**Hand-over note after the visit to a university biology teaching lab: benchtop shaking incubator**

They grow bacterial cultures in flasks that must be kept warm and swirled for days. Their floor-standing machine is too big to share between rooms. Other colleges have asked for the same thing, and we expect to sell 400 a year.

**Flasks**
- Nine 500 mL flasks at once, each 105 mm across and 180 mm high.
- Our flask clamps are fixed with M4 screws on a 28.4 mm grid.
- Load is up to 9 kg with clamps. Students load carelessly, so its centre may be 75 mm off.

**Motion**
- Level circles at 40 to 350 rpm, in runs of up to a week.
- Their protocols call for orbits of 12.7, 19 and 25.4 mm diameter. A technician changes the orbit a few times a year.

**Heat**
- 37 to 50 °C, in rooms at 18 to 25 °C.
- 120 V. The bench circuit is shared, so 8 A at most.

**Place**
- Bench space is 650 mm wide and 700 mm deep.
- Wall cupboards start 1,050 mm above the bench. The chamber must open fully under them.
- Two people lift it into place: 60 kg at most.

**Use**
- They want to see the cultures without opening the chamber.
- One hand opens it, with 30 N or less, and it stays open by itself. Opening it must stop the shaking.
- A broken flask (500 mL) must not reach the electrics or the bench.
- The flask carrier comes out without tools for washing.
- Safety to IEC 61010-1.

**Money**
- Works cost of 2,300 dollars or less. There is no budget for large tools before the first year's sales are in.

---

**1. What the swinging flasks ask for**

The largest orbit has a throw of 12.7 mm, and 350 rpm is 36.7 rad/s. The 9 kg load then pulls sideways with 9 × 0.0127 × 36.7² = 154 N. With its centre 75 mm off, it also twists the tray with 154 × 0.075 = 11.5 N m. These two figures size the drive. A 423 mm square tray takes nine flasks at 113.6 mm pitch, four steps of the clamp grid, and sweeps 448 mm. The chamber is 473 mm wide inside.

**2. The drive goes under the chamber**

Beside the chamber, the 244 mm pulley would make the 533 mm cabinet 777 mm wide, and the bench allows 650. Underneath, the drive costs only height. The chamber floor lies 178 mm above the bench, on a braced steel stand that carries the shaft.

**3. A lid that opens below the cupboards**

- A flat top lid hinged at the back must span at least the 448 mm sweep. On a 695 mm cabinet it would rise to 1,143 mm, which is too high.
- So the upper front slopes at 45°, and one bent clear lid covers slope and front. Hinged at the ridge and opened 85°, it peaks at 943 mm.
- It is 6 mm acrylic and weighs 2.2 kg. Glass of that size would weigh 4.6 kg.
- When shut, its weight (3.9 N m) and the gas strut (120 N × 15 mm = 1.8 N m) hold it down. Two friction hinges add 5 N m. The pull is 0.56 m from the hinge, so opening takes (5.7 + 5) / 0.56 = 19 N.
- When open, the strut's lever is 71 mm. Its 8.5 N m exceeds the weight's 5.9 N m, so the lid stays up, and the strut's full length is the stop.

**4. One crank and two crossed slides**

Three eccentrics would also keep the tray from turning, but all three must be reset alike for each orbit. Here a single crank pin drives the frame. The frame slides fore and aft on a carriage, which slides across on fixed rods. The pin sits on an arm, 45 mm from its pivot. A bolt at 140 mm locks the arm in one of three holes, for throws of 12.7, 9.525 and 6.35 mm. Bolt play reaches the pin reduced to under 0.2 mm.

**5. Posts carry, rods guide**

- Four bronze pads slide in cups on acetal posts and take the weight. A 25 mm pad on a 25.4 mm orbit covers 50.4 mm of the 55 mm cup.
- The rear and left rods run in oil-filled bronze blocks, which take the twist: 11.5 N m over 154 mm is 75 N a block. The other two rods run loosely in acetal, so the pairs need not be exactly parallel.
- Only weight keeps the frame on its pads. Flasks with their centre 80 mm above the tray tip it with about 16 N m. With the load 75 mm off, about 19 N m holds it. Taller loads belong in the middle. The drive can reach 400 rpm, where the tipping grows to 16 × (400 / 350)² = 21 N m and would lift the frame. The speed controller's firmware, not in the model yet, must therefore stop at 350.

**6. Balance set by hand**

Six steel plates of 0.43 kg fit opposite the pin. A pair gives 2 × 0.43 × 70 = 60 kg mm, against 5 kg × 12.7 = 64. On the largest orbit the user fits two when the tray is empty, four for 5 kg and six for a full load. Automatic balancing would strain the cost aim.

Weights can be wrongly set. Six left on with an empty tray pull with 4 × 0.43 × 0.07 × 36.7² = 162 N, a quarter of the machine's weight, and on a wet bench it could creep over the edge during a long run. A vibration switch on the base therefore cuts the motor's supply, and keeps it off until the power switch is turned off and on again. The heater stays on, and the shaker lamp goes out. At 350 rpm the pull comes round 5.8 times a second, so the switch must sense from 1 Hz; many start only at 10.

**7. A small motor and a 5:1 belt**

I estimate up to 1.6 N m at the crank, mostly friction. Direct drive needs a motor of that torque. Pulleys of 240 and 48 mm bring it down to 0.32 N m, within the 0.4 N m of a 125 W, 3,000 rpm brushless motor. At 350 rpm the motor turns at 1,750. The shaft runs in two sealed ball bearings. Their housing is steel: at 50 °C an aluminium one would lose about 0.016 mm of its 0.02 mm grip.

**8. A tray without screws**

Its lips press by 0.3 mm on eight rubber cushions round the frame. The 198 N of load and tray passes through rubber without play, and the tray lifts off by two handles.

**9. Heat within 8 A**

- 12 mm of glass-fibre felt round about 1 m² of chamber loses 0.04 / 0.012 × 32 K ≈ 107 W. The single lid loses about 50 W more.
- A 500 W heater leaves plenty for warming up. With the 200 VA transformer and the fan, the total is about 6 A. A 1,000 W heater alone would draw 8.3 A.
- A fan draws air in at the top of the back wall, down over the heater and out under the tray. A separate thermostat cuts the heater off if the chamber overheats.

**10. The floor is a tub**

The stainless chamber is seal-welded, with a 41 mm sill. A spilt 500 mL stands about 2 mm deep on the bare floor. The shaft passes a lip seal, floor screws are bedded in silicone, and the door switch sits in a welded dry well.

Splashes on a plain lid would run down in front of the sill, onto the door switch, and off over the console's ledge when the lid is opened. A clear drip strip across the lid's inside leads them back: its edge ends 4 mm behind the sill, below the tray's lip.

**11. Sheet metal and bar, no large tools**

Every 10,000 dollars of tooling adds 25 dollars to each of the first 400 units. The cost aim therefore decides for cut and bent sheet, turned bar and catalogue parts.

**How the pieces are made**

- Rear panel: flat 1.2 mm aluminium, laser-cut and powder-coated.
- Shell and console: DC01 steel, laser-cut, bent and powder-coated. Holes stay clear of bends. Open edges are broken; on the sides this is hand grinding.
- Chamber: 1 mm stainless 304, bent to a radius of one thickness, then TIG-welded.
- Tray and air plate: turret-punched with stock tools.
- Lid: laser-cut, then bent along one heated line with a 10 mm inner radius.
- Drip strip: 2 mm acrylic, made like the lid with a 2 mm radius, and glued on all along with neutral silicone.
- Stand, motor mount, arm and weights: S235, laser-cut and zinc-plated.
- Shaft, pin, housings, posts, pads and knob: turned; the bearing seats of a housing are cut in one chucking.
- Guide blocks: sawn from bar and drilled in a jig; the bronze ones have milled bores.
- Felt: die-cut. Cushions: moulded in a small two-part mould.
- Bought: motors, heater, thermostat, switches, displays, transformer, relay, bearings, seal, belt, hinges, strut, latch and feet.

**Order of assembly**

1. Weld and coat the shell; fit the feet.
2. Fit the electrical parts, stand and motor to the base.
3. Weld the chamber; add fan, heater, felt and baffle. Slide it in from the front, screw it and seal its mouth.
4. Bolt in the shaft housing from above; add pulley and belt, and tighten with the jack screws.
5. Fit guide base, carrier, arm, weights, carriage, posts and frame. Turn by hand, then add the tray.
6. Fit the control panel, wire up, lead in the sensors and close the rear.
7. Glue the drip strip into the lid. Fit gaskets and lid; snap the strut on last, with the lid open.
8. Test earth, lid switch, vibration switch and thermostat; calibrate.

**Check against the brief**

- Nine flasks, 180 mm high: met. Even at the tray's front edge the lid is about 195 mm above it.
- Clamp grid: not shown yet. The tray has M4 holes at 121 of its 225 grid points, mostly every second one. They have to be compared with the clamps' screw pattern, and any missing holes added.
- 9 kg, 75 mm off centre: drive torque and hold-down are estimates, to be tested.
- 40 to 350 rpm: the motor's speed suffices, at 1,750 of its 3,000 rpm; torque at 350 and smooth running at 40 to be tested.
- Orbits: met, at 12.7, 19.05 and 25.4 mm.
- Week-long runs: wear of pads and blocks to be tested.
- 37 to 50 °C: to be tested.
- 8 A: met, about 6 A.
- Bench space: met on the bench, 558 mm over the cord gland and 614 mm deep. The open lid, about 0.9 m up, reaches some 250 mm further forward.
- Cupboards: met, 943 mm.
- 60 kg: not shown yet, to be weighed before release. It is 64 kg with all weights, but the weights and the tray are packed and carried in separately: 64 − 2.6 − 2.6 leaves about 59 kg to lift, and 1 kg in hand is too little while the masses of bought parts are estimates. If it is over, the drive stand must be lightened. A steel rear panel would add 0.42 dm³ × (7.85 − 2.7) = 2.2 kg and make it 61.
- Seeing the cultures: met, through the clear lid over slope and front.
- Opening force and staying open: met by calculation, 19 N.
- Stopping when opened: the lid switch breaks the motor's supply; run-down time to be tested.
- Spill: liquid on the chamber floor stays behind the sill; seals to be leak-tested. The drip strip leads splashes on the shut lid there too, except in a gap of about 2 mm at each end; to be tested, and also how much still drips on the bench from the open lid, whose front hangs over it. **Missed** for the electrics: drops from the open lid can reach the door switch and the console's controls, which have 120 V behind them, and neither are splash-proof. Before release, sealed rockers and lamps that fit the cut-outs have to be found, with a seal for the thermostat's spindle and a boot for the door switch that its 2 N spring can still push out; all to be tested.
- Tray out without tools: met; I estimate 72 N over both handles, to be tested.
- IEC 61010-1: **missed** as drawn, since spilt drops can reach the 120 V controls. With these sealed as above, to be tested.
- 2,300 dollars: not costed; parts and working hours must be priced first. Sheet metal, bought drives and hand-set weights serve it.

Accepted weak spot: the tub has no drain.

Still open: the lid has no latch, so a hand could reach in while the tray runs down. If the run-down test shows that it can touch the moving tray, a lock that holds the lid until standstill has to be added.

Not acceptable until tested: the vibration switch has no proven setting yet, so wrongly set weights could still let the machine creep off a wet bench. Before release, the setting has to be found by test.

The model does not yet show the splash-proof door switch and console controls.

design.py (build123d, millimetres) builds the pieces and their assembly, and ends with product, the parts list, where each made piece names the folder of its shop programs. Its other words: bodies: what moves as one, the first standing still; joins: how the copies of a body hold; joints: a tree, each at 0 in the pose drawn; stops: copies that meet at the end of a range; loops: pins that close a linkage; couples: gears, screws, belts and cables; followers: pushed along until they touch; springs: their two ends; cables: drawn only; order: each copy with the way it comes from, and how far; show: about six seconds of the product at work; pushed: stays until it is moved on; bends: pressed aside as the other moves; in_place: wound, tied or threaded where it sits; carries: the load of its use; yearly: how many are made in a year; spec: the ratings, loads, sizes and flows of such a product. Part 1 of 3:

FILE: design.py
"""Benchtop shaking incubator, 93 litres: a heated cabinet whose tray circles at 30 to 400 rpm."""
from math import acos, asin, cos, degrees, radians, sin, sqrt, tan

from build123d import *


X, Y, Z = Vector(1, 0, 0), Vector(0, 1, 0), Vector(0, 0, 1)
UP = (Align.CENTER, Align.CENTER, Align.MIN)
DOWN = (Align.CENTER, Align.CENTER, Align.MAX)
CLEAR = {3: 3.4, 3.5: 4, 4: 4.5, 4.2: 4.8, 5: 5.5, 6: 6.6, 8: 9}
PILOT = {3.5: 2.7, 4.2: 3.3}
CLINCH_HOLE = {3: 4.2, 5: 6.4}


def on(point, normal=Z):
    """The place of a screw whose head bears at point and looks along normal."""
    return Plane(origin=point, z_dir=normal).location


def grid(xs, ys):
    return [(x, y) for y in ys for x in xs]


def both(v):
    return -v, v


def ring(radius, count=4, start=45):
    return [(radius * cos(radians(start + 360 * i / count)), radius * sin(radians(start + 360 * i / count))) for i in range(count)]


# Cabinet. Its panels are drawn about the middle of the front, on the floor.
HALF_W, DEPTH, TOP_Z, BOTTOM_Z, KNEE_Z = 266.5, 565, 695, 18, 435
TOP_Y = TOP_Z - KNEE_Z  # the upper front slopes at 45 degrees
SKIN, FLANGE, JAMB, CORNER_GAP = 1.2, 16, 30, 0.1
OPEN_X = HALF_W - FLANGE
PROFILE = [(0, BOTTOM_Z), (DEPTH, BOTTOM_Z), (DEPTH, TOP_Z), (TOP_Y, TOP_Z), (0, KNEE_Z)]
OPEN_EDGES = PROFILE[3:] + PROFILE[:2]  # a side's flanges along slope, front and bottom; the others are welded or covered
SLOPE = Plane((0, TOP_Y, TOP_Z), X, Z - Y)
BROW_Y, BROW_Z, BROW_RETURN, LAP = TOP_Y + 2, 674.5, 41, 22
PAN_T = 2
PAN_Z = BOTTOM_Z + SKIN + PAN_T
REAR_SIZE, REAR_Z = (527, 668), 355
REAR_SCREWS = [on((x, DEPTH + SKIN, z), Y) for x, z in grid((-233, 0, 233), (29, 682)) + grid(both(255.5), (50, 355, 660))]
VENT, VENT_PITCH, VENT_Z = (25, 3), (31, 6.3), 589
FEET, FOOT_D, FOOT_H = grid(both(220), (32, 520)), 42, 9
INLET_Y, GLAND_Z, FUSE_Z = 490, 82, 122
BLANKET, TOP_BLANKET = 12, 10
INLET, INLET_AT, HATCH_D = (40, 3), (-120, 150), 25  # the pan's air slots, and its hole for the pulley's screw

# Console and controls, placed across and up the sloping face.
CONSOLE_Y, CONSOLE_TOP, LEDGE_Y, LEAN = -44, 175, 21, 15
PANEL = Plane((0, CONSOLE_Y, BOTTOM_Z), X, (0, -cos(radians(LEAN)), sin(radians(LEAN))))
PLATE_SIZE, PLATE_MID, PLATE_T, OVERLAY_T, FILM_T = (494, 148), 84, 1.5, 0.25, 0.15
PANEL_T = PLATE_T + OVERLAY_T + FILM_T
PLATE = PANEL.offset(PLATE_T)
FACE = PANEL.offset(PANEL_T)
PANEL_SCREWS = grid((-212.5, 0, 212.5), [150.5]) + grid(both(151.5), [16.5])
ROCKERS, ROCKER_HOLE, ROCKER_PIVOT, ROCKER_SWING = [(-207, 84), (83, 84)], (22, 27), -3, 24
ROCKER_POCKET, ROCKER_WELL, ROCKER_HEEL, ROCKER_STEM = (17.6, 22.5), (6, 16, 18), (9.5, -3), (5, 9)  # inside the switch
BLADE_WING, BLADE_CHEEK, BLADE_W, BLADE_T, BLADE_R, BLADE_DROP, BLADE_SWING = (9, 4.5), 4.3, 5, 0.6, 0.5, 12, 20  # the contact blade, under the rocker's pivot
CLICK_D, CLICK_L, CLICK_OUTER, CLICK_WIRE, CLICK_COILS, CLICK_FREE, CLICK_FITTED = 3, 7, 2.9, 0.4, 11, 12, 8  # the rocker's plunger and its spring
CLICK_REACH = CLICK_D / 2 + (BLADE_DROP * cos(radians(BLADE_SWING)) - BLADE_R - BLADE_T - CLICK_D / 2) / cos(radians(BLADE_SWING + ROCKER_SWING / 2))  # its nose rests on the blade's lowered flank
CLICK = Rot(X=ROCKER_SWING / 2) * Pos(Z=CLICK_L - CLICK_REACH)  # where the spring bears on the plunger
PIVOTS = {name: FACE * Pos(*p, ROCKER_PIVOT) for name, p in zip(("Power", "Shaker"), ROCKERS)}
LAMPS, LAMP_HOLE = grid((-121, 0, 83), [35.5]), 10
DISPLAYS, DISPLAY_SIZE = [(-121, 95), (170, 95)], (37.6, 19, 8)
KEY_PLACES, KEY_TRAVEL, KEY_OVAL, KEY_H, PLUNGER_D = grid(both(9), [-25]), 0.25, (29, 13, 4), 8, 3.5
KEYS = [(x + u, s + v) for x, s in DISPLAYS for u, v in KEY_PLACES]
KNOB_AT, KNOB_D, KNOB_H, KNOB_LIFT, KNOB_SWEEP = (0, 85), 30, 18, 1, 270
KNOB_SKIRT, SPINDLE_D, KNOB_BORE_D, KNOB_BORE_H, KNOB_SCREW_Z, POINTER = (21, 5), 6, 6.1, 13, 9, (1.5, 6, 16)
KNOB_DOME, KNOB_EDGE = 3, 2
CONTROLLER_SIZE, CONTROLLER_MID, CONTROLLER_HOLES = (80, 76), -4, grid(both(28), (-37, 29))
CONTROLLER_PLUGS = {"supply": (-37, 10), "sense": (-37, -14), "output": (37, -14), "enable": (37, 21)}
BOARD_T = 1.6
BOARD_SCREWS = [(x + u, s + v) for x, s in DISPLAYS for u, v in CONTROLLER_HOLES]

# Chamber
LINER_T, LINER_X, SILL_Y, SILL_Z, DECK_Z, ROOF_Z, BAFFLE_Y = 1, 236.7, 12, 219, 177, 672, 480
BACK_Y = 513
DUCT = BACK_Y - BAFFLE_Y - 2 * LINER_T
FLOOR_Z, RIM = DECK_Z + LINER_T, 12  # all that is screwed through the floor is bedded in silicone sealant, against spills
HEM, HEM_R = 7, 1  # on the sill's inner side
WALL_SCREWS = [(20, 401)] + [tuple(SLOPE.from_local_coords((0, -s, -20)))[1:] for s in (335, 195, 55)]
ROOF_SCREWS = [on((x, 295, ROOF_Z - LINER_T), -Z) for x in (-218, 0, 218)]
WALL_BUFFER, ROOF_BUFFER = 14, 3  # they take up the room that the chamber needs to slide into the shell
FLOOR_SCREWS = [on((x, y, FLOOR_Z)) for x, y in grid(both(216), (99, 391))]
BAFFLE_X, BAFFLE_Z, BAFFLE_FLANGE, BAFFLE_POSTS = LINER_X - 0.7, (FLOOR_Z + 2, 670.5), 20, grid(both(220), (234, 658))
AIR_Z, AIR_SIZE, AIR_CORNER, AIR_POST, AIR_SCREW_X = 583, (200, 143), 10, 20, 87
LOUVRE, LOUVRE_PITCH = (62, 14, 6), (100, 28.5)
FAN_X, FAN_FEET, FAN_SHAFT, FAN_GRIP = 22, 4, 6, 0.03
FAN_SCREWS = [on((x, BACK_Y - LINER_T, AIR_Z), -Y) for x in both(FAN_X)]
HEATER_X, HEATER_Z, HEATER_PITCH, SHIELD_GAP, SHIELD_LAP = 30, 300, 30, 5, 40
CLIP, CLIP_REACH, CLIP_PITCH = Plane((-169, BAFFLE_Y, 628), X, -Y), 10, 7
GROMMET_HOLE, LEAD_X, LEAD_Z, WELL = 14, -200, 655, (220, 35)
GROMMETS = [on((LEAD_X, y, LEAD_Z), Y) for y in (BAFFLE_Y, BACK_Y - LINER_T)] + [on((*WELL, DECK_Z))]
DOOR_SWITCH, DOOR_TRAVEL = on((221, SILL_Y, 198), -Y), 4
COVER_X, COVER_Y = 204, 48
GASKET_D, GASKET_FOOT, GASKET_WALL, GASKET_MITRE, BROW_GASKET_Z = 8.5, 5, 0.5, 22.5, 681
GASKET_X = LINER_X + GASKET_D / 2

# Lid
LID_T, LID_X, LID_Z, LID_GAP, LID_R, LID_OPEN = 6, 248.5, 178.5, 5, 10, 85
DRIP_T, DRIP_X = 2, LINER_X - 2.2  # between the side gaskets
DRIP_RUN = [(LID_T, SILL_Z + 29), (LID_T, SILL_Z + 17), (SILL_Y + 8, SILL_Z + 3)]  # down the lid, then back over the sill and under the tray's lip
HINGE_X, HINGE_W, HINGE_D, HINGE_RISE, LEAF, LEAF_T = 193, 51, 18, 11, 36, 8
HINGE_SET = HINGE_RISE * tan(radians(22.5))
HINGE_AT = Vector(0, TOP_Y - HINGE_SET, TOP_Z + HINGE_RISE)
LEAF_HOLES = grid(both(14), [26])
TOP_SCREWS = [(x + u, HINGE_AT.Y + v) for x in both(HINGE_X) for u, v in LEAF_HOLES]
HINGE_PLATE, HINGE_PLATE_Y = (110, 36, 3), BROW_Y + 22
LEAF_SCREWS = [SLOPE * Pos(x + u, HINGE_SET - v, -LID_T) * Rot(X=180) for x in both(HINGE_X) for u, v in LEAF_HOLES]
PULL_Z, PULL_T, PULL_PITCH = 216, 10, 96
PULL_OUTLINE = [(57, 0), (54, 25), (-54, 25), (-57, 0), (-40, 0), (-38, 18), (38, 18), (40, 0)]
PULL_SCREWS = [on((x, LID_T, PULL_Z), Y) for x in both(PULL_PITCH / 2)]
BRACKET, BRACKET_T, BRACKET_HOLES = SLOPE.location * Pos(226.5, -52), 3, grid([0], both(10))
STRUT_CAP, STRUT_PLATE, STUD_REACH, BALL_DEPTH = (26, 42, 2), (80, 80, 6), 14, 32.5
STRUT_X = LINER_X - STUD_REACH
LOW_BALL = Vector(STRUT_X, 145, 349)
TOP_BALL = SLOPE.from_local_coords((STRUT_X, -52, -BALL_DEPTH))
STRUT_L = (TOP_BALL - LOW_BALL).length
STRUT_STROKE = ((TOP_BALL - HINGE_AT).rotate(Axis.X, -LID_OPEN) + HINGE_AT - LOW_BALL).length - STRUT_L
STRUT = Plane(LOW_BALL, X, TOP_BALL - LOW_BALL)

AXIS_Y, CRANK_ANGLE, THROWS = 245, 135, (12.7, 9.525, 6.35)
AXIS = Pos(0, AXIS_Y)
ROTOR = AXIS * Rot(Z=CRANK_ANGLE)
SHIFT = Vector(THROWS[0], 0).rotate(Axis.Z, CRANK_ANGLE)
CARRIAGE, TABLE = AXIS * Pos(SHIFT.X, 0), AXIS * Pos(SHIFT)
STAND_T, STAND_X, STAND_Y, STAND_FOOT = 4, 232, 195, 36
BRACE_T, BRACE_FOOT, JACK_X, JACK_Z, JACK_L = 3, (100, 30), 72, PAN_Z + 26, 25
BRACE_Y = AXIS_Y + STAND_Y + BRACE_T
STAND_SCREWS = [on((x, AXIS_Y + y, PAN_Z - PAN_T), -Z) for x, y in grid(both(210), (-165, 0, 165))]
BRACE_SCREWS = [on((x, BRACE_Y - 21, PAN_Z - PAN_T), -Z) for x in both(JACK_X)]
HOUSING_D, HOUSING_L, HOUSING_FLANGE, HOUSING_SCREWS = 60, 62, (88, 4), ring(37)
HOUSING_Z = FLOOR_Z + HOUSING_FLANGE[1]
UPPER_BEARING, LOWER_BEARING, CRANK_BEARING = (20, 47, 14), (20, 42, 12), (15, 35, 11)  # 6204, 6004, 6202: sealed on both sides, with C3 clearance for their tight seats
CIRCLIP_GROOVE, BEARING_SINK, BEARING_GRIP, SPACER = (49.5, 1.85), 10, 0.02, (25, 20.5, 24)  # the housings are steel, and grow with the rings
SEAL = (28, 47, 7)  # DIN 3760
UPPER_Z = HOUSING_Z - BEARING_SINK - UPPER_BEARING[2]
LOWER_Z = UPPER_Z - SPACER[2] - LOWER_BEARING[2]
CARRIER_Z, CARRIER_T, CARRIER_SCREWS = HOUSING_Z + 7, 6, ring(17)
PULLEY_BORE, PULLEY_T, PULLEY_GAP, PULLEY_RIM, PULLEY_PITCH, PINION_W, PINION_PITCH, BELT_D = 16, 12, 6, 2, 240, 10, 48, 5
PULLEY_HOLES, PULLEY_HOLE_D = ring(70, 6, 0), 56  # a bar through one holds it while its screw is tightened
PULLEY_Z = LOWER_Z - PULLEY_GAP - PULLEY_T
BELT_Z = PULLEY_Z + PINION_W / 2
SHAFT_STEPS = [(44, 6), (SEAL[0], CARRIER_Z - HOUSING_Z + BEARING_SINK), (UPPER_BEARING[0] + 0.01, 71), (PULLEY_BORE - 0.02, 84)]  # diameter, and where it ends below the head's face
SHAFT_LEADS = 1, 0.5, 0.5
SHAFT_KEY, KEY_DEPTH, KEY_DOWN, KEYWAY = (5, 10), 3, 78, 10.3  # DIN 6885 A
MOTOR_Y, MOTOR_Z, MOTOR_SCREWS, MOTOR_SHAFT, MOTOR_PILOT, PINION_HUB = 500, 89, ring(35), 10, 50, (24, 10)
MOUNT_T, MOUNT_X, MOUNT_W, MOUNT_FOOT, MOUNT_EAR, TAKE_UP = 4, 45, 80, 39, (24, 36), 16
MOUNT_SLOTS = grid(both(JACK_X), both(20))
MOUNT_STUDS = [Pos(x, MOTOR_Y + y, PAN_Z) for x, y in MOUNT_SLOTS]
ARM_T, ARM_W, ARM_PIN, ARM_LOCK = 8, 24, 45, 140
ARM_Z = CARRIER_Z + CARRIER_T
ARM_PIVOT = (THROWS[0] / 2, -sqrt(ARM_PIN ** 2 - THROWS[0] ** 2 / 4))
ARM_ANGLES = [90 + degrees(asin(THROWS[0] / 2 / ARM_PIN) - 2 * asin(throw / 2 / ARM_PIN)) for throw in THROWS]
ARM_PLACES = [Pos(*ARM_PIVOT) * Rot(Z=angle) for angle in ARM_ANGLES]
ARM_STOP, ARM_OVER = (100, ARM_W / 2 + 4), 0.2  # a screw's head stops the arm this many degrees beyond each outer hole
ARM_STOPS = [place * Rot(Z=way * ARM_OVER) * Pos(ARM_STOP[0], way * ARM_STOP[1]) for place, way in zip(ARM_PLACES[::2], both(1))]
ARM = ROTOR * ARM_PLACES[0] * Pos(Z=ARM_Z)
WEIGHT_R, WEIGHT_ANGLE, WEIGHT_T, WEIGHTS, CARRIER_R = (45, 120), 130, 4, 6, 112  # on the largest orbit two balance the empty tray; all six are on, as for 10 kg
WEIGHT_STUDS = [(-85 * cos(radians(a)), 85 * sin(radians(a))) for a in both(30)]
FINGER_HOLE, FINGER_D = (WEIGHT_STUDS[0][0], 0), 22  # in line with the studs, so that a weight lifts level
FRAME_Z, FRAME_T, FRAME_SCREWS, WINDOW, WINDOW_Y = 237, 3, ring(23.5), (226, 112), 94  # the weights come out through the window
CRANK_HOUSING, CRANK_SEAT, CRANK_LIP = (58, 16), 12.5, 30
PIN_BASE, PIN_D, PIN_L = (22, 16), CRANK_BEARING[0] - 0.02, FRAME_Z - CRANK_SEAT + CRANK_BEARING[2] - ARM_Z - ARM_T
SUPPORTS, SUPPORT_D, SUPPORT_H, SUPPORT_SEAT, SUPPORT_RECESS = grid(both(172), both(172)), 63, 48, 13, 13
CUP_D, CUP_DEPTH, DRAIN_Z = 55, 3, SUPPORT_SEAT + 2.5
PAD_D, PAD_H = 25, FRAME_Z - FLOOR_Z - SUPPORT_H + CUP_DEPTH
ROD_D, ROD_L, CROSS_Y, CROSS_Z, ALONG_X = 10, 264, 175, 194, 148
BLOCK, BLOCK_BORE, BLOCK_DROP, BLOCK_PITCH, BLOCK_TAP = (25, 36, 22), ROD_D + 0.2, 12, 25, 12
BLOCK_FLOAT = 1  # the bores are this much higher than wide: the rods guide the frame, and don't carry it
FLOAT_BORE = 13  # on the second rod of each pair, which may be 1 out of parallel
FLOAT_DROP = BLOCK_DROP + (FLOAT_BORE - BLOCK_BORE) / 2
GUIDE_T, GUIDE_W = 3, 24
CARRIAGE_Z, ALONG_Z = CROSS_Z + BLOCK_DROP, FRAME_Z - BLOCK_DROP - BLOCK_FLOAT / 2
CROSS_BLOCKS, ALONG_BLOCKS = grid(both(77), both(CROSS_Y)), [(x, y) for y, x in grid(both(100), both(ALONG_X))]
CROSS_SCREWS = [(x, y + v) for x, y in CROSS_BLOCKS for v in both(BLOCK_PITCH / 2)]
ALONG_SCREWS = [(x + u, y) for x, y in ALONG_BLOCKS for u in both(BLOCK_PITCH / 2)]
GUIDE_SCREWS = grid(both(105), both(140))
LATCH_Y, LATCH_D = -138, 12

# Tray
TRAY, TRAY_T, TRAY_LIP = 423, 1.5, 19
CUSHION_L, CUSHION_H, CUSHION_SIDE, CUSHION_GRIP = 25, 10, 5, 0.3
FRAME_SIDE = TRAY - 2 * TRAY_T - 2 * CUSHION_SIDE
CUSHIONS = [Rot(Z=90 * i) * Pos(FRAME_SIDE / 2, y) * Rot(X=90) for i in range(4) for y in both(170)]  # between the tray's holes
TRAY_Z = FRAME_Z + FRAME_T + CUSHION_H + TRAY_T
TRAY_SEAT = 9  # the lips are off the cushions' crests at this lift
HOLE_PITCH, COLLAR_H = 28.4, 1.2
TRAY_HOLES = [(i * HOLE_PITCH, j * HOLE_PITCH) for i, j in grid(range(-7, 8), range(-7, 8)) if (i + j) % 2 == 0 or {abs(i), abs(j)} == {1, 6}]
HANDLE_X, HANDLE_SPAN, HANDLE_H, HANDLE_D, HANDLE_R = 205, 146, 48, 6, 10
BUMPER, BUMPER_X = (17, 32, 10), 200

# Electrical parts on the base
TRANSFORMER, RECTIFIER, RELAY, TERMINALS = Pos(-135, 290, PAN_Z), Pos(-212, 475, PAN_Z), Pos(120, 505, PAN_Z), Pos(195, 480, PAN_Z)
TRANSFORMER_R, RECTIFIER_H = 56, 7.5
VIBRATION = Pos(108, 150, PAN_Z)
BASE_STUDS = [RELAY * Pos(0, y) for y in both(23.8)] + [TERMINALS * Pos(x, 0) for x in both(30)] + [VIBRATION * Pos(0, y) for y in both(23.8)]
PLATE_EARTH = (-175, 50)
EARTHS = {"cord": (Pos(185, 530, PAN_Z), PAN_T), "shell": (Pos(160, 530, PAN_Z), PAN_T), "liner": (on((0, BACK_Y, HEATER_Z), Y), LINER_T),
          "plate": (PANEL * Pos(*PLATE_EARTH) * Rot(X=180), PLATE_T), "rear": (on((185, DEPTH, 120), -Y), SKIN)}  # a stud's place, and its sheet
POWER_BOARD, POWER_SIZE, POWER_HOLES = Pos(-140, 500, PAN_Z - PAN_T + 10), (90, 70), grid(both(40), both(30))
POWER_PLUGS = {"in": (-18, -29), "motor": (18, -29), "heat": (-12, 28), "speed": (12, 28)}


def holes(places, d, depth=5):
    with Locations(*places):
        Hole(d / 2, depth)


def beside(points, d):
    """The corners of a run of lines, moved d to its left."""
    points = [Vector(*p) for p in points]
    ways = [(b - a).normalized() for a, b in zip(points, points[1:])]
    return [p + Z.cross(u + v) * d / (1 + u.dot(v)) for p, u, v in zip(points, ways[:1] + ways, ways + ways[-1:])]


def inset(corners, d):
    return beside([corners[-1], *corners, corners[0]], d)[1:-1]


def bent(points, t, r=None):
    """The section of a bent sheet that follows points, with its thickness to their left."""
    near, far, r = beside(points, 0), beside(points, t), r or t
    with BuildSketch() as section:
        Polygon(*near, *far[::-1], align=None)
        for a, b, c, twin in zip(near, near[1:], near[2:], far[1:]):
            outer, inner = (b, twin) if (b - a).cross(c - b).Z > 0 else (twin, b)
            fillet(section.vertices().sort_by_distance(inner)[0], r)
            fillet(section.vertices().sort_by_distance(outer)[0], r + t)
    return section.sketch


def flange(sheet, a, b, t, height, ends=(0, 0), mitres=(0, 0), relief=0):
    """Adds a flange on the edge a to b of a sheet that lies on the plane, with the metal left of that edge."""
    a, b = sheet.from_local_coords(a), sheet.from_local_coords(b)
    root, span, leg = Plane(b, a - b, sheet.z_dir), (a - b).length, height - 2 * t
    face = Plane(root.location * Pos(0, 2 * t, 2 * t) * Rot(X=90))
    with BuildPart() as tab:
        with BuildSketch(Plane(root.location * Rot(X=90))), Locations((relief, 0)):
            Rectangle(span - 2 * relief, t, align=Align.MIN)
        revolve(axis=Axis(root.from_local_coords((0, 0, 2 * t)), root.x_dir), revolution_arc=90)
        with BuildSketch(face):
            Polygon((-ends[1], 0), (span + ends[0], 0), (span + ends[0] - mitres[0], leg), (mitres[1] - ends[1], leg), align=None)
        extrude(amount=t)
    add(tab.part)


def turned(*points):
    """Adds a solid of revolution about z, from its radii and heights."""
    with BuildPart() as body:
        with BuildSketch(Plane.XZ):
            Polygon(*points, align=None)
        revolve(axis=Axis.Z)
    add(body.part)


def side_panel():
    sheet, web = Plane.YZ.offset(-HALF_W), inset(PROFILE, 2 * SKIN)
    ends = [SKIN * tan(radians(turn / 2)) - CORNER_GAP for turn in (90, 90, 90, 45, 45)]
    with BuildPart() as panel:
        with BuildSketch(sheet):
            Polygon(*web, align=None)
        extrude(amount=SKIN)
        for i in range(len(web)):
            flange(sheet, web[i - 1], web[i], SKIN, FLANGE, (ends[i - 1], ends[i]), relief=0.8)
        holes(REAR_SCREWS, PILOT[3.5])
    return panel.part


def make_left_side():
    return side_panel()


def make_right_side():
    with BuildPart() as panel:
        add(side_panel().mirror(Plane.YZ))
        holes([on((HALF_W, INLET_Y, GLAND_Z), X)], 16.4)
        holes([on((HALF_W, INLET_Y, FUSE_Z), X)], 12.4)
    return panel.part


def make_jamb():
    """Welded to the side's front flanges, as no punch reaches into so narrow a return"""
    run = [(TOP_Y - 2, TOP_Z - 2), (0, KNEE_Z), (0, PAN_Z + 2)]
    with BuildPart() as jamb:
        with BuildSketch():
            Polygon(*beside(run, SKIN), *beside(run, JAMB)[::-1], align=None)
        extrude(amount=SKIN, dir=Z)
        holes(WALL_SCREWS, PILOT[3.5])
    return jamb.part


def make_top_panel():
    with BuildPart() as panel:
        with BuildSketch(Plane.YZ):
            add(bent([(DEPTH, TOP_Z - LAP), (DEPTH, TOP_Z), (BROW_Y, TOP_Z), (BROW_Y, BROW_Z)], SKIN))
        extrude(amount=OPEN_X, both=True)
        holes(REAR_SCREWS[3:6], PILOT[3.5])
        holes([(x, y, TOP_Z) for x, y in TOP_SCREWS], CLEAR[5])
    return panel.part


def make_hinge_plate():
    """Spot-welded under the top panel, near its four corners; it holds a hinge's nuts and spreads the strut's push"""
    with BuildPart() as plate:
        with BuildSketch(), Locations((0, HINGE_PLATE_Y - HINGE_AT.Y)):
            RectangleRounded(*HINGE_PLATE[:2], 3)
        extrude(amount=-HINGE_PLATE[2])
        holes(LEAF_HOLES, CLINCH_HOLE[5])
    return plate.part


def make_roof_angle():
    """Spot-welded behind the brow; the chamber's roof is screwed up to it"""
    with BuildPart() as angle:
        with BuildSketch(Plane.YZ):
            add(bent([(BROW_Y + SKIN, BROW_Z + FLANGE), (BROW_Y + SKIN, BROW_Z), (BROW_Y + BROW_RETURN, BROW_Z)], SKIN))
        extrude(amount=OPEN_X - 1, both=True)
        holes(ROOF_SCREWS, PILOT[3.5], 8)
    return angle.part


def make_base_pan():
    sheet, back, half = Plane.XY.offset(PAN_Z - PAN_T), DEPTH - 2 * PAN_T, HALF_W - 3.5
    with BuildPart() as pan:
        with BuildSketch(sheet):
            Polygon((-half, 4), (half, 4), (half, back), (-half, back), align=None)
        extrude(amount=PAN_T)
        flange(sheet, (OPEN_X - 1, back), (1 - OPEN_X, back), PAN_T, LAP)
        holes(REAR_SCREWS[:3], PILOT[3.5])
        with BuildSketch(sheet), Locations(INLET_AT), GridLocations(48, 8, 2, 8):
            SlotOverall(*INLET)
        extrude(amount=PAN_T, mode=Mode.SUBTRACT)
        holes([(x, y, PAN_Z) for x, y in FEET], 12.5)
        holes([AXIS * Pos(Z=PAN_Z)], HATCH_D)
        holes(STAND_SCREWS + BRACE_SCREWS, 5)
        holes([TRANSFORMER], CLEAR[6])
        holes(BASE_STUDS + MOUNT_STUDS + [RECTIFIER, EARTHS["cord"][0], EARTHS["shell"][0]], 4)
        holes([POWER_BOARD * Pos(*p) for p in POWER_HOLES], CLINCH_HOLE[3], 12)
    return pan.part


def make_rear_panel():
    with BuildPart() as panel:
        with BuildSketch(Plane.XZ.offset(-DEPTH)):
            with Locations((0, REAR_Z)):
                RectangleRounded(*REAR_SIZE, 4)
            with Locations((0, VENT_Z)), GridLocations(*VENT_PITCH, 2, 8):
                Rectangle(*VENT, mode=Mode.SUBTRACT)
        extrude(amount=-SKIN)
        holes(REAR_SCREWS, 4.5)
        holes([EARTHS["rear"][0]], 4)  # a flush stud under the coat
    return panel.part


def make_console():
    top_y, half = CONSOLE_Y + (CONSOLE_TOP - BOTTOM_Z) * tan(radians(LEAN)), OPEN_X - 2 * SKIN
    low, high, cheek = 4, 160, 54
    with BuildPart() as console:
        with BuildSketch(Plane.YZ):
            add(bent([(LEDGE_Y, CONSOLE_TOP), (top_y, CONSOLE_TOP), (CONSOLE_Y, BOTTOM_Z), (LAP, BOTTOM_Z)], SKIN))
        extrude(amount=half, both=True)
        inside = Plane(PANEL.origin, -X, -PANEL.z_dir)
        rise = (cheek - 2 * SKIN) * tan(radians(LEAN))
        flange(inside, (half, low), (half, high), SKIN, cheek, mitres=(rise, 0))
        flange(inside, (-half, high), (-half, low), SKIN, cheek, mitres=(0, rise))
        with Locations((0, SILL_Y - 0.5, 100)):
            Box(2 * HALF_W, 100, 144, align=(Align.CENTER, Align.MIN, Align.CENTER), mode=Mode.SUBTRACT)
        with Locations((0, LEDGE_Y, CONSOLE_TOP)):  # the ledge runs from jamb to jamb, and on under the chamber's floor
            Box(2 * OPEN_X - 0.4, LEDGE_Y - 1.5, SKIN, align=(Align.CENTER, Align.MAX, Align.MAX))
        with BuildSketch(PANEL):
            with Locations((0, PLATE_MID - 1)):
                RectangleRounded(464, 116, 5)
        extrude(amount=-SKIN, mode=Mode.SUBTRACT)
        holes([PANEL * Pos(*p) for p in PANEL_SCREWS], PILOT[3.5])
    return console.part


def key_oval():
    length, width, tip = KEY_OVAL
    r = (length ** 2 + width ** 2) / (4 * width)
    with BuildSketch() as oval:
        for way, mode in (1, Mode.ADD), (-1, Mode.INTERSECT):
            with Locations(Rot(Z=45) * Pos(0, way * (r - width / 2))):
                Circle(r, mode=mode)
        fillet(oval.vertices(), tip)
    return oval.sketch


def panel_face(ease, knob_hole):
    with BuildSketch() as face:
        with Locations((0, PLATE_MID)):
            RectangleRounded(*PLATE_SIZE, 6)
        with Locations(*ROCKERS):
            Rectangle(ROCKER_HOLE[0] + ease, ROCKER_HOLE[1] + ease, mode=Mode.SUBTRACT)
        for places, d in (PANEL_SCREWS, 4.5), (LAMPS, LAMP_HOLE + ease), ([KNOB_AT], knob_hole):
            with Locations(*places):
                Circle(d / 2, mode=Mode.SUBTRACT)
    return face.sketch


def panel_windows():
    with BuildSketch() as windows:
        with Locations(*DISPLAYS):
            Rectangle(DISPLAY_SIZE[0] + 1, DISPLAY_SIZE[1] + 1)
        with Locations(*KEYS):
            add(key_oval())
    return windows.sketch


def make_control_plate():
    with BuildPart() as plate:
        extrude(panel_face(0, 10.4) - panel_windows(), -PLATE_T)
        holes(BOARD_SCREWS, CLINCH_HOLE[3])
        holes([PLATE_EARTH], 4)
    return plate.part


def make_overlay():
    """The adhesive layer under the face film: it leaves the film free over keys and displays."""
    with BuildPart() as overlay:
        with BuildSketch():
            add(panel_face(1.1, KNOB_SKIRT[0]) - panel_windows())
            with Locations(KNOB_AT), PolarLocations(KNOB_D / 2 + 4.5, 10, -45, KNOB_SWEEP, endpoint=True):
                Rectangle(3.5, 1, mode=Mode.SUBTRACT)  # the limit's scale, 1 to 10, cut through this layer
        extrude(amount=OVERLAY_T)
    return overlay.part


def make_face_film():
    """Unbroken over displays and keys; a finger presses the switches through it."""
    with BuildPart() as film:
        extrude(panel_face(1.1, KNOB_SKIRT[0]), FILM_T)
    return film.part


def make_knob():
    r = KNOB_D / 2
    with BuildPart() as knob:
        with BuildSketch(Plane.XZ) as section:
            with BuildLine():
                Polyline((0, KNOB_H), (0, 0), (r, 0), (r, KNOB_H - KNOB_DOME))
                TangentArc((0, KNOB_H), (r, KNOB_H - KNOB_DOME), tangent=X)
            make_face()
            fillet(section.vertices().sort_by_distance((r, KNOB_H))[0], KNOB_EDGE)
        revolve(axis=Axis.Z)
        Cylinder(KNOB_SKIRT[0] / 2, KNOB_SKIRT[1], align=UP, mode=Mode.SUBTRACT)
        Cylinder(KNOB_BORE_D / 2, KNOB_BORE_H, align=UP, mode=Mode.SUBTRACT)
        holes([on((-r, 0, KNOB_SCREW_Z), -X)], 4, r)
        with BuildSketch(Plane.XY.offset(POINTER[2])):
            SlotCenterPoint((r, 0), (POINTER[1], 0), POINTER[0])
        extrude(amount=KNOB_DOME, mode=Mode.SUBTRACT)
    return knob.part


def make_controller_board():
    with BuildPart() as board:
        with BuildSketch(), Locations((0, CONTROLLER_MID)):
            Rectangle(*CONTROLLER_SIZE)
        extrude(amount=BOARD_T)
        holes(CONTROLLER_HOLES, 3.2)
    return board.part


def make_power_board():
    with BuildPart() as board:
        Box(*POWER_SIZE, BOARD_T, align=UP)
        holes(POWER_HOLES, 3.2)
    return board.part


def make_liner():
    """Sill, floor, back and roof of the chamber."""
    r = HEM_R + LINER_T
    with BuildPart() as liner:
        with BuildSketch(Plane.YZ):
            with Locations((SILL_Y + r, SILL_Z - HEM)):
                SlotCenterToCenter(2 * (HEM - r), 2 * r, rotation=90)
                SlotCenterToCenter(2 * (HEM - r), 2 * HEM_R, rotation=90, mode=Mode.SUBTRACT)
                Rectangle(2 * r, HEM, align=(Align.CENTER, Align.MAX), mode=Mode.SUBTRACT)
            add(bent([(SILL_Y, SILL_Z - HEM), (SILL_Y, DECK_Z), (BACK_Y, DECK_Z), (BACK_Y, ROOF_Z), (BROW_Y, ROOF_Z)], LINER_T))
        extrude(amount=LINER_X, both=True)
        floor = AXIS * Pos(Z=FLOOR_Z)
        holes([floor], HOUSING_D + 2)
        holes([floor * Pos(*p) for p in HOUSING_SCREWS + SUPPORTS + GUIDE_SCREWS], 5.5)
        holes(FLOOR_SCREWS + FAN_SCREWS, 5)
        holes([DOOR_SWITCH], 15)
        holes([on((x, BACK_Y, HEATER_Z), Y) for x in both(HEATER_X)], 12.6)
        holes([on((0, BACK_Y, AIR_Z), Y)], 8)
        holes(GROMMETS[1:], GROMMET_HOLE)
        holes(ROOF_SCREWS, 4.5)
        holes([EARTHS["liner"][0]], 4)
    return liner.part


def liner_side():
    sheet, front, horn = Plane.YZ.offset(LINER_X), SILL_Y + 2 * LINER_T, BROW_Y - 1.5
    knee = inset(PROFILE, front)[4]
    web = [(front, DECK_Z), (BACK_Y, DECK_Z), (BACK_Y, ROOF_Z), (horn, ROOF_Z), (horn, knee.Y + horn - knee.X), knee]
    with BuildPart() as side:
        with BuildSketch(sheet):
            Polygon(*web, align=None)
        extrude(amount=LINER_T)
        flange(sheet, web[4], web[5], LINER_T, RIM, (0, 0.3), relief=0.8)
        flange(sheet, web[5], web[0], LINER_T, RIM, (0.3, 0), relief=0.8)
        holes([on((LINER_X, y, z), X) for y, z in WALL_SCREWS], 4.5)
    return side.part


def make_left_wall():
    return liner_side().mirror(Plane.YZ)


def make_right_wall():
    with BuildPart() as wall:
        add(liner_side())
        holes([on(LOW_BALL + X * STUD_REACH, X)], CLEAR[6])
    return wall.part


def make_strut_plate():
    """Spreads the strut's push over the wall, from outside"""
    with BuildPart() as plate:
        with BuildSketch():
            RectangleRounded(*STRUT_PLATE[:2], 5)
        extrude(amount=STRUT_PLATE[2])
        Hole(3)
    return plate.part


def make_switch_cover():
    """Seal-welded all round to floor, sill and wall: a dry well for the door switch and its wires."""
    sheet, left, top, deep = Plane.XZ.offset(-COVER_Y), COVER_X + 2 * LINER_T, SILL_Z - HEM - 2 * LINER_T, COVER_Y - SILL_Y - LINER_T
    with BuildPart() as cover:
        with BuildSketch(sheet):
            Polygon((left, FLOOR_Z), (LINER_X, FLOOR_Z), (LINER_X, top), (left, top), align=None)
        extrude(amount=LINER_T)
        flange(sheet, (LINER_X, top), (left, top), LINER_T, deep, (0, 0.9))
        flange(sheet, (left, top), (left, FLOOR_Z), LINER_T, deep, (0.9, 0))
        chamfer(cover.edges().filter_by(Axis.X).group_by(Axis.Z)[0].sort_by(Axis.Y)[0], 0.7)
    return cover.part


def channel(half, y, high):
    """Adds a sheet across the duct, with its edges bent back."""
    with BuildPart() as sheet:
        with BuildSketch():
            add(bent([(-half, BAFFLE_Y + BAFFLE_FLANGE), (-half, y), (half, y), (half, BAFFLE_Y + BAFFLE_FLANGE)], LINER_T))
        extrude(amount=high[1] - high[0])
    add(Pos(Z=high[0]) * sheet.part)


def make_heat_shield():
    """Keeps the element's glow off the baffle; air runs down both its faces"""
    with BuildPart() as shield:
        channel(BAFFLE_X - LINER_T, BAFFLE_Y + SHIELD_GAP, (HEATER_Z - SHIELD_LAP, HEATER_Z + 3 * HEATER_PITCH + SHIELD_LAP))
    return shield.part


def make_baffle():
    with BuildPart() as baffle:
        channel(BAFFLE_X, BAFFLE_Y, BAFFLE_Z)
        with BuildSketch(Plane.XZ.offset(-BAFFLE_Y)):  # inlet and outlet of the duct, too narrow for a finger
            with Locations((0, FLOOR_Z + 24)), GridLocations(12, 0, 29, 1):
                SlotOverall(32, 7, rotation=90)
            for z in range(-40, 41, 10):
                with Locations((0, AIR_Z + z)):
                    SlotOverall(2 * round(sqrt(48 ** 2 - z ** 2)), 7)
        extrude(amount=-LINER_T, mode=Mode.SUBTRACT)
        holes([on((x, BAFFLE_Y, z), Y) for x, z in BAFFLE_POSTS], 5)
        holes([on((x, BAFFLE_Y, AIR_Z), Y) for x in both(AIR_SCREW_X)], CLINCH_HOLE[3])
        holes(GROMMETS[:1], GROMMET_HOLE)
        holes([CLIP * Pos(CLIP_REACH, 0)], PILOT[3.5])
    return baffle.part


def make_air_plate():
    length, width, high = LOUVRE
    with BuildPart() as hood:
        with BuildSketch(Plane.YZ):
            Polygon((-width / 2, 0), (width / 2, 0), (-width / 2, high), align=None)
        extrude(amount=length / 2, both=True)
        with BuildSketch(Plane.XZ):
            Trapezoid(length, high, 45, align=(Align.CENTER, Align.MIN))
        extrude(amount=width, both=True, mode=Mode.INTERSECT)
    with BuildPart() as plate:
        with BuildSketch():
            RectangleRounded(*AIR_SIZE, AIR_CORNER)
        extrude(amount=LINER_T)
        with GridLocations(*LOUVRE_PITCH, 2, 4):
            add(Pos(Z=LINER_T) * hood.part)
            add(hood.part, mode=Mode.SUBTRACT)
        holes(grid(both(AIR_SCREW_X), [0]), CLEAR[3])
    return plate.part


def make_side_blanket():
    """The blankets wrap the chamber on five sides"""
    front, back = JAMB + 4, BACK_Y + BLANKET
    knee = inset(PROFILE, front)[4]
    with BuildPart() as blanket:
        with BuildSketch():
            Polygon((front, DECK_Z), (back, DECK_Z), (back, ROOF_Z), (knee.X + ROOF_Z - knee.Y, ROOF_Z), knee, align=None)
            with Locations((LOW_BALL.Y, LOW_BALL.Z)):
                Rectangle(STRUT_PLATE[0] + 6, STRUT_PLATE[1] + 6, mode=Mode.SUBTRACT)
        extrude(amount=BLANKET)
    return blanket.part


def make_top_blanket():
    """Two layers fill the room over the roof."""
    with BuildPart() as blanket:
        Box(2 * OPEN_X - 2, 225, TOP_BLANKET, align=(Align.CENTER, Align.MIN, Align.MAX))
    return blanket.part


def make_floor_blanket():
    with BuildPart() as blanket:
        Box(2 * STAND_X - 24, 2 * STAND_Y - 6, BLANKET, align=DOWN)
        Hole(HOUSING_D / 2 + 2)
    return blanket.part


def make_back_blanket():
    with BuildPart() as blanket:
        with BuildSketch(Plane.XZ):
            Polygon((-LINER_X, FLOOR_Z + 2), (LINER_X, FLOOR_Z + 2), (LINER_X, ROOF_Z - 2), (-LINER_X, ROOF_Z - 2), align=None)
            with Locations((0, AIR_Z)):
                Rectangle(80, 80, mode=Mode.SUBTRACT)
            with Locations((0, HEATER_Z)):
                Rectangle(2 * HEATER_X + 50, 50, mode=Mode.SUBTRACT)
            with Locations((LEAD_X, ROOF_Z)):
                Rectangle(24, 60, mode=Mode.SUBTRACT)
        extrude(amount=-BLANKET)
    return blanket.part


def gasket(length, mitre=0):
    """A round bulb strip along z, 40 Shore A, which the shut lid flattens by 2.5; its foot is on y = 0, and the far end is mitred."""
    r = GASKET_D / 2
    with BuildPart() as strip:
        with BuildSketch(), Locations((0, r)):
            Circle(r)
            Rectangle(GASKET_FOOT, r, align=(Align.CENTER, Align.MAX))
            Circle(r - GASKET_WALL, mode=Mode.SUBTRACT)
        extrude(amount=length + GASKET_D)
        split(bisect_by=Plane((0, 0, length), z_dir=(0, -tan(radians(mitre)), 1)), keep=Keep.BOTTOM)
    return strip.part


GASKET_KNEE = inset(PROFILE, SILL_Y)[4]
GASKET_LENGTHS = {"cross": 2 * LINER_X, "front": GASKET_KNEE.Y - FLOOR_Z - 1, "slope": 350}


def make_cross_gasket():
    return gasket(GASKET_LENGTHS["cross"])


def make_front_gasket():
    return gasket(GASKET_LENGTHS["front"], GASKET_MITRE)


def make_slope_gasket():
    return gasket(GASKET_LENGTHS["slope"], GASKET_MITRE)


def make_lid():
    top = SLOPE.from_local_coords((0, -LID_GAP))
    with BuildPart() as lid:
        with BuildSketch(Plane.YZ):
            add(bent([(top.Y, top.Z), (0, KNEE_Z), (0, LID_Z)], LID_T, LID_R))
        extrude(amount=LID_X, both=True)
        fillet([e for e in lid.edges().filter_by(GeomType.LINE) if abs(e.length - LID_T) < 0.01], 5)
        holes(LEAF_SCREWS + [BRACKET * Pos(*p) for p in BRACKET_HOLES], 6, 8)
        holes(PULL_SCREWS, 5, 8)
    return lid.part


def make_drip_strip():
    """Glued on all along; splashes on the lid run off its edge, behind the sill"""
    with BuildPart() as strip:
        with BuildSketch(Plane.YZ):
            add(bent(DRIP_RUN, DRIP_T))
        extrude(amount=DRIP_X, both=True)
    return strip.part


def make_pull():
    with BuildPart() as pull:
        with BuildSketch() as outline:
            Polygon(*PULL_OUTLINE, align=None)
            fillet(outline.vertices().filter_by_position(Axis.Y, 10, 30), 2)
        extrude(amount=PULL_T)
        holes([on((x, 0, PULL_T / 2), -Y) for x in both(PULL_PITCH / 2)], 4, 13)
    return pull.part


def make_strut_bracket():
    leg = STRUT_X - STUD_REACH - BRACKET_T - BRACKET.position.X
    with BuildPart() as bracket:
        with BuildSketch(Plane.XZ):
            add(bent([(7.5, -LID_T), (leg, -LID_T), (leg, -BALL_DEPTH - 10)], BRACKET_T))
        extrude(amount=18, both=True)
        fillet(bracket.edges().filter_by(Axis.X).group_by(Axis.Z)[0], 12)
        holes([Pos(x, y, -LID_T) for x, y in BRACKET_HOLES], CLINCH_HOLE[5])
        holes([on((leg, 0, -BALL_DEPTH), X)], 6)
    return bracket.part


def make_strut_cap():
    with BuildPart() as cap:
        with BuildSketch():
            RectangleRounded(*STRUT_CAP[:2], 6)
        extrude(amount=STRUT_CAP[2])
        holes(BRACKET_HOLES, CLEAR[5])
    return cap.part


def make_drive_stand():
    foot = STAND_X - STAND_FOOT
    with BuildPart() as stand:
        with BuildSketch(Plane.XZ):
            add(bent([(foot, PAN_Z), (STAND_X, PAN_Z), (STAND_X, DECK_Z), (-STAND_X, DECK_Z), (-STAND_X, PAN_Z), (-foot, PAN_Z)], STAND_T, 5))
        extrude(amount=STAND_Y, both=True)
        with BuildSketch(Plane.YZ), Locations(*grid(both(90), [(PAN_Z + DECK_Z) / 2])):
            RectangleRounded(150, 104, 15)
        extrude(amount=STAND_X, both=True, mode=Mode.SUBTRACT)
        with BuildSketch(Plane.XY.offset(DECK_Z)), Locations(*grid(both(145), [0])):
            RectangleRounded(110, 200, 15)
        extrude(amount=-STAND_T, mode=Mode.SUBTRACT)
        holes([(0, 0, DECK_Z)], HOUSING_D + 0.6)
        holes([(x, y, DECK_Z) for x, y in HOUSING_SCREWS + SUPPORTS + GUIDE_SCREWS], 4)
        holes([AXIS.inverse() * p for p in FLOOR_SCREWS], 4, 8)
        holes([AXIS.inverse() * p for p in STAND_SCREWS], 4, 8)
    return stand.part


def make_stand_brace():
    """Closes the back of the stand against sway; belt and looms pass its windows."""
    sheet, low, top, (half, foot) = Plane.XZ.offset(-BRACE_Y), PAN_Z + 2 * BRACE_T, DECK_Z - 2, BRACE_FOOT
    with BuildPart() as brace:
        with BuildSketch(sheet), Locations((0, (low + top) / 2)):
            RectangleRounded(2 * STAND_X - 4, top - low, 7)
            with GridLocations(2 * JACK_X + 2, 0, 3, 1):
                RectangleRounded(120, 116, 15, mode=Mode.SUBTRACT)
        extrude(amount=BRACE_T)
        flange(sheet, (-half, low), (half, low), BRACE_T, foot)
        holes(BRACE_SCREWS, 4, 8)
    return brace.part

def make_motor_mount():
    """It slides on its studs; screws in its ears push it off the brace, and so tighten the belt."""
    top, toe, (wide, high) = MOTOR_Z + MOUNT_T, MOUNT_X + MOUNT_FOOT, MOUNT_EAR
    sole = Plane.XY.offset(PAN_Z)
    with BuildPart() as mount:
        with BuildSketch(Plane.XZ):
            add(bent([(-toe, PAN_Z), (-MOUNT_X, PAN_Z), (-MOUNT_X, MOTOR_Z), (MOUNT_X, MOTOR_Z), (MOUNT_X, PAN_Z), (toe, PAN_Z)], MOUNT_T))
        extrude(amount=MOUNT_W / 2, both=True)
        for x in both(JACK_X):
            flange(sole, (x - wide / 2, -MOUNT_W / 2), (x + wide / 2, -MOUNT_W / 2), MOUNT_T, high)
        with BuildSketch(sole), Locations(*MOUNT_SLOTS):
            SlotCenterToCenter(TAKE_UP, CLEAR[4], rotation=90)
        extrude(amount=MOUNT_T, mode=Mode.SUBTRACT)
        holes([(0, 0, top)], MOTOR_PILOT + 0.4)
        holes([(x, y, top) for x, y in MOTOR_SCREWS], CLEAR[5])
        holes([on((x, -MOUNT_W / 2 - MOUNT_T, JACK_Z), Y) for x in both(JACK_X)], 5)
    return mount.part


def make_bearing_housing():
    (rim, rim_t), seat = HOUSING_FLANGE, BEARING_SINK + UPPER_BEARING[2]
    with BuildPart() as housing:
        Cylinder(rim / 2, rim_t, align=DOWN)
        Cylinder(HOUSING_D / 2, HOUSING_L, align=DOWN)
        Hole((LOWER_BEARING[1] - BEARING_GRIP) / 2)
        Hole((UPPER_BEARING[1] - BEARING_GRIP) / 2, seat)
        with Locations((0, 0, -BEARING_SINK)):
            Cylinder(CIRCLIP_GROOVE[0] / 2, CIRCLIP_GROOVE[1], align=UP, mode=Mode.SUBTRACT)
        holes(HOUSING_SCREWS, CLEAR[4])
    return housing.part


def make_main_shaft():
    with BuildPart() as shaft:
        for d, end in SHAFT_STEPS:
            Cylinder(d / 2, end, align=DOWN)
        for (d, end), lead in zip(SHAFT_STEPS[1:], SHAFT_LEADS):
            chamfer(shaft.edges().filter_by_position(Axis.Z, -end - 0.01, -end + 0.01).sort_by(SortBy.RADIUS)[-1], lead)
        with BuildSketch(Plane.YZ.offset(PULLEY_BORE / 2 - KEY_DEPTH)), Locations((0, -KEY_DOWN)):
            SlotOverall(SHAFT_KEY[1], SHAFT_KEY[0], rotation=90)
        extrude(amount=KEY_DEPTH, mode=Mode.SUBTRACT)
        holes(CARRIER_SCREWS, 5, 7)
        holes([(0, 0, -SHAFT_STEPS[-1][1])], 6, 16)
    return shaft.part


def make_spacer():
    return make_ring(*SPACER)


def make_pulley_spacer():
    return make_ring(*SPACER[:2], PULLEY_GAP)


def sheave(pitch, width):
    """Adds a rim with a groove for the round belt."""
    with BuildPart() as rim:
        with BuildSketch(Plane.XZ):
            Rectangle(pitch / 2 + PULLEY_RIM, width, align=Align.MIN)
            with Locations((pitch / 2 + BELT_D, BELT_Z - PULLEY_Z)):
                SlotCenterToCenter(2 * BELT_D, BELT_D, mode=Mode.SUBTRACT)
        revolve(axis=Axis.Z)
    add(rim.part)


def make_main_pulley():
    with BuildPart() as pulley:
        sheave(PULLEY_PITCH, PULLEY_T)
        Hole(PULLEY_BORE / 2)
        holes(PULLEY_HOLES, PULLEY_HOLE_D, 2 * PULLEY_T)
        Box(KEYWAY, SHAFT_KEY[0], 50, align=(Align.MIN, Align.CENTER, Align.CENTER), mode=Mode.SUBTRACT)
    return pulley.part


def make_motor_pulley():
    with BuildPart() as pulley:
        sheave(PINION_PITCH, PINION_W)
        Cylinder(PINION_HUB[0] / 2, PINION_HUB[1], align=DOWN)
        Hole(MOTOR_SHAFT / 2)
        holes([on((0, PINION_HUB[0] / 2, -PINION_HUB[1] / 2), Y)], 4, PINION_HUB[0] / 2)
    return pulley.part


def sector(inner, outer):
    half = radians(WEIGHT_ANGLE / 2)
    with BuildSketch() as fan:
        Circle(outer)
        Polygon((0, 0), (-outer, outer * tan(half)), (-outer - 1, 0), (-outer, -outer * tan(half)), align=None, mode=Mode.INTERSECT)
        Circle(inner, mode=Mode.SUBTRACT)
        fillet([v for v in fan.vertices() if abs(v.Y) > 1], 5)
    return fan.sketch


def make_carrier():
    with BuildPart() as carrier:
        with BuildSketch():
            add(sector(WEIGHT_R[0] - 15, CARRIER_R))
            Circle(WEIGHT_R[0])
            with Locations((13.5, 0)):
                RectangleRounded(60, 212, 10)
        extrude(amount=CARRIER_T)
        with Locations(*[(x, y, CARRIER_T) for x, y in CARRIER_SCREWS]):
            CounterSinkHole(CLEAR[5] / 2, 5.6, counter_sink_angle=90)
        holes([ARM_PIVOT] + [place * Pos(ARM_LOCK, 0) for place in ARM_PLACES], 6, 8)
        holes(WEIGHT_STUDS, 5, 8)
        holes(ARM_STOPS, 4, 8)
        holes([FINGER_HOLE], FINGER_D + 6, 8)
    return carrier.part


def make_counterweight():
    with BuildPart() as weight:
        extrude(sector(*WEIGHT_R), WEIGHT_T, Z)
        holes(WEIGHT_STUDS, CLEAR[5])
        holes([FINGER_HOLE], FINGER_D)
    return weight.part


def make_stroke_arm():
    with BuildPart() as arm:
        with BuildSketch(), Locations((ARM_LOCK / 2, 0)):
            SlotCenterToCenter(ARM_LOCK, ARM_W)
        extrude(amount=ARM_T)
        holes([(0, 0)], 6.2, 10)
        holes([(ARM_LOCK, 0)], CLEAR[6], 10)
        with Locations(on((ARM_PIN, 0), -Z)):
            CounterSinkHole(CLEAR[8] / 2, 9, counter_sink_angle=90)
    return arm.part


def make_crank_pin():
    with BuildPart() as pin:
        Cylinder(PIN_BASE[0] / 2, PIN_BASE[1], align=UP)
        Cylinder(PIN_D / 2, PIN_L, align=UP)
        chamfer(pin.edges().sort_by(Axis.Z)[-1], 1)
        Hole(4, 12)
    return pin.part


def make_crank_housing():
    with BuildPart() as housing:
        Cylinder(CRANK_HOUSING[0] / 2, CRANK_HOUSING[1], align=DOWN)
        Hole(CRANK_LIP / 2)
        Hole((CRANK_BEARING[1] - BEARING_GRIP) / 2, CRANK_SEAT)
        holes(FRAME_SCREWS, 5, 20)
    return housing.part


def make_support():
    with BuildPart() as support:
        Cylinder(SUPPORT_D / 2, SUPPORT_H, align=UP)
        chamfer(support.edges().sort_by(Axis.Z)[-1], 1)
        with Locations((0, 0, SUPPORT_H)):
            Hole(CUP_D / 2, CUP_DEPTH)
            CounterBoreHole(CLEAR[4] / 2, SUPPORT_RECESS / 2, SUPPORT_H - SUPPORT_SEAT)
        holes([on((0, SUPPORT_D / 2, DRAIN_Z), Y)], CLEAR[4], SUPPORT_D / 2 - 4)  # drains the cup at the back
    return support.part


def make_glide_pad():
    with BuildPart() as pad:
        Cylinder(PAD_D / 2, PAD_H, align=DOWN)
        chamfer(pad.edges().sort_by(Axis.Z)[0], 1)
        Hole(2.5)
    return pad.part


def make_guide_base():
    end, top = ROD_L / 2 + GUIDE_T, CROSS_Z - FLOOR_Z + 8
    with BuildPart() as base:
        with BuildSketch(Plane.XZ):
            add(bent([(-end, top), (-end, 0), (end, 0), (end, top)], GUIDE_T))
        extrude(amount=CROSS_Y + 20, both=True)
        Hole(HOUSING_FLANGE[0] / 2 + 3)
        holes(GUIDE_SCREWS, CLEAR[4])
        holes([on((x, y, CROSS_Z - FLOOR_Z), X) for x, y in grid(both(end), both(CROSS_Y))], CLEAR[5])
    return base.part


def make_guide_rod():
    with BuildPart() as rod:
        Cylinder(ROD_D / 2, ROD_L)
        holes([(0, 0, z) for z in both(ROD_L / 2)], 5, 12)
    return rod.part


def make_slide_block():
    """Oil-filled bearing bronze, on the rear and the left rod: these four take the twist of an uneven load"""
    with BuildPart() as block:
        Box(*BLOCK, align=DOWN)
        with BuildSketch(Plane.YZ), Locations((0, -BLOCK_DROP - BLOCK_FLOAT / 2)):
            SlotCenterToCenter(BLOCK_FLOAT, BLOCK_BORE, rotation=90)
        extrude(amount=BLOCK[0], both=True, mode=Mode.SUBTRACT)
        holes(grid([0], both(BLOCK_PITCH / 2)), 4, BLOCK_TAP)
    return block.part


def make_float_block():
    with BuildPart() as block:
        Box(*BLOCK, align=DOWN)
        holes([on((0, 0, -FLOAT_DROP), X)], FLOAT_BORE, BLOCK[0])
        holes(grid([0], both(BLOCK_PITCH / 2)), PILOT[4.2], BLOCK[2])
    return block.part


def make_carriage():
    half, root, room = ALONG_X + GUIDE_W / 2, ROD_L / 2 - GUIDE_T, 2 * WEIGHT_R[1] + 6
    with BuildPart() as carriage:
        with BuildSketch():
            Rectangle(2 * half, 2 * root)
            RectangleRounded(188, 2 * CROSS_Y + 42, 8)
            SlotCenterToCenter(2 * THROWS[0], room, mode=Mode.SUBTRACT)
            with Locations(*grid([0], both(CROSS_Y + 25))):
                RectangleRounded(120, 100, 10, mode=Mode.SUBTRACT)
        extrude(amount=GUIDE_T)
        for x, way in grid(both(ALONG_X), both(1)):
            flange(Plane.XY, (x + way * GUIDE_W / 2, way * root), (x - way * GUIDE_W / 2, way * root), GUIDE_T, ALONG_Z - CARRIAGE_Z + 8)
        holes([on((x, y, ALONG_Z - CARRIAGE_Z), Y) for x, y in grid(both(ALONG_X), both(ROD_L / 2))], CLEAR[5])
        holes(CROSS_SCREWS, CLEAR[4.2])
    return carriage.part


def make_moving_frame():
    """Closed over the crank bearing, so that nothing drips into it."""
    with BuildPart() as frame:
        with BuildSketch():
            RectangleRounded(FRAME_SIDE, FRAME_SIDE, 6)
            with PolarLocations(FRAME_SIDE / 2, 4):
                RectangleRounded(70, 280, 20, mode=Mode.SUBTRACT)
            with Locations((0, -WINDOW_Y)):
                RectangleRounded(*WINDOW, 1, mode=Mode.SUBTRACT)
        extrude(amount=FRAME_T)
        holes(FRAME_SCREWS + SUPPORTS, CLEAR[5])
        holes(ALONG_SCREWS, CLEAR[4.2])
    return frame.part
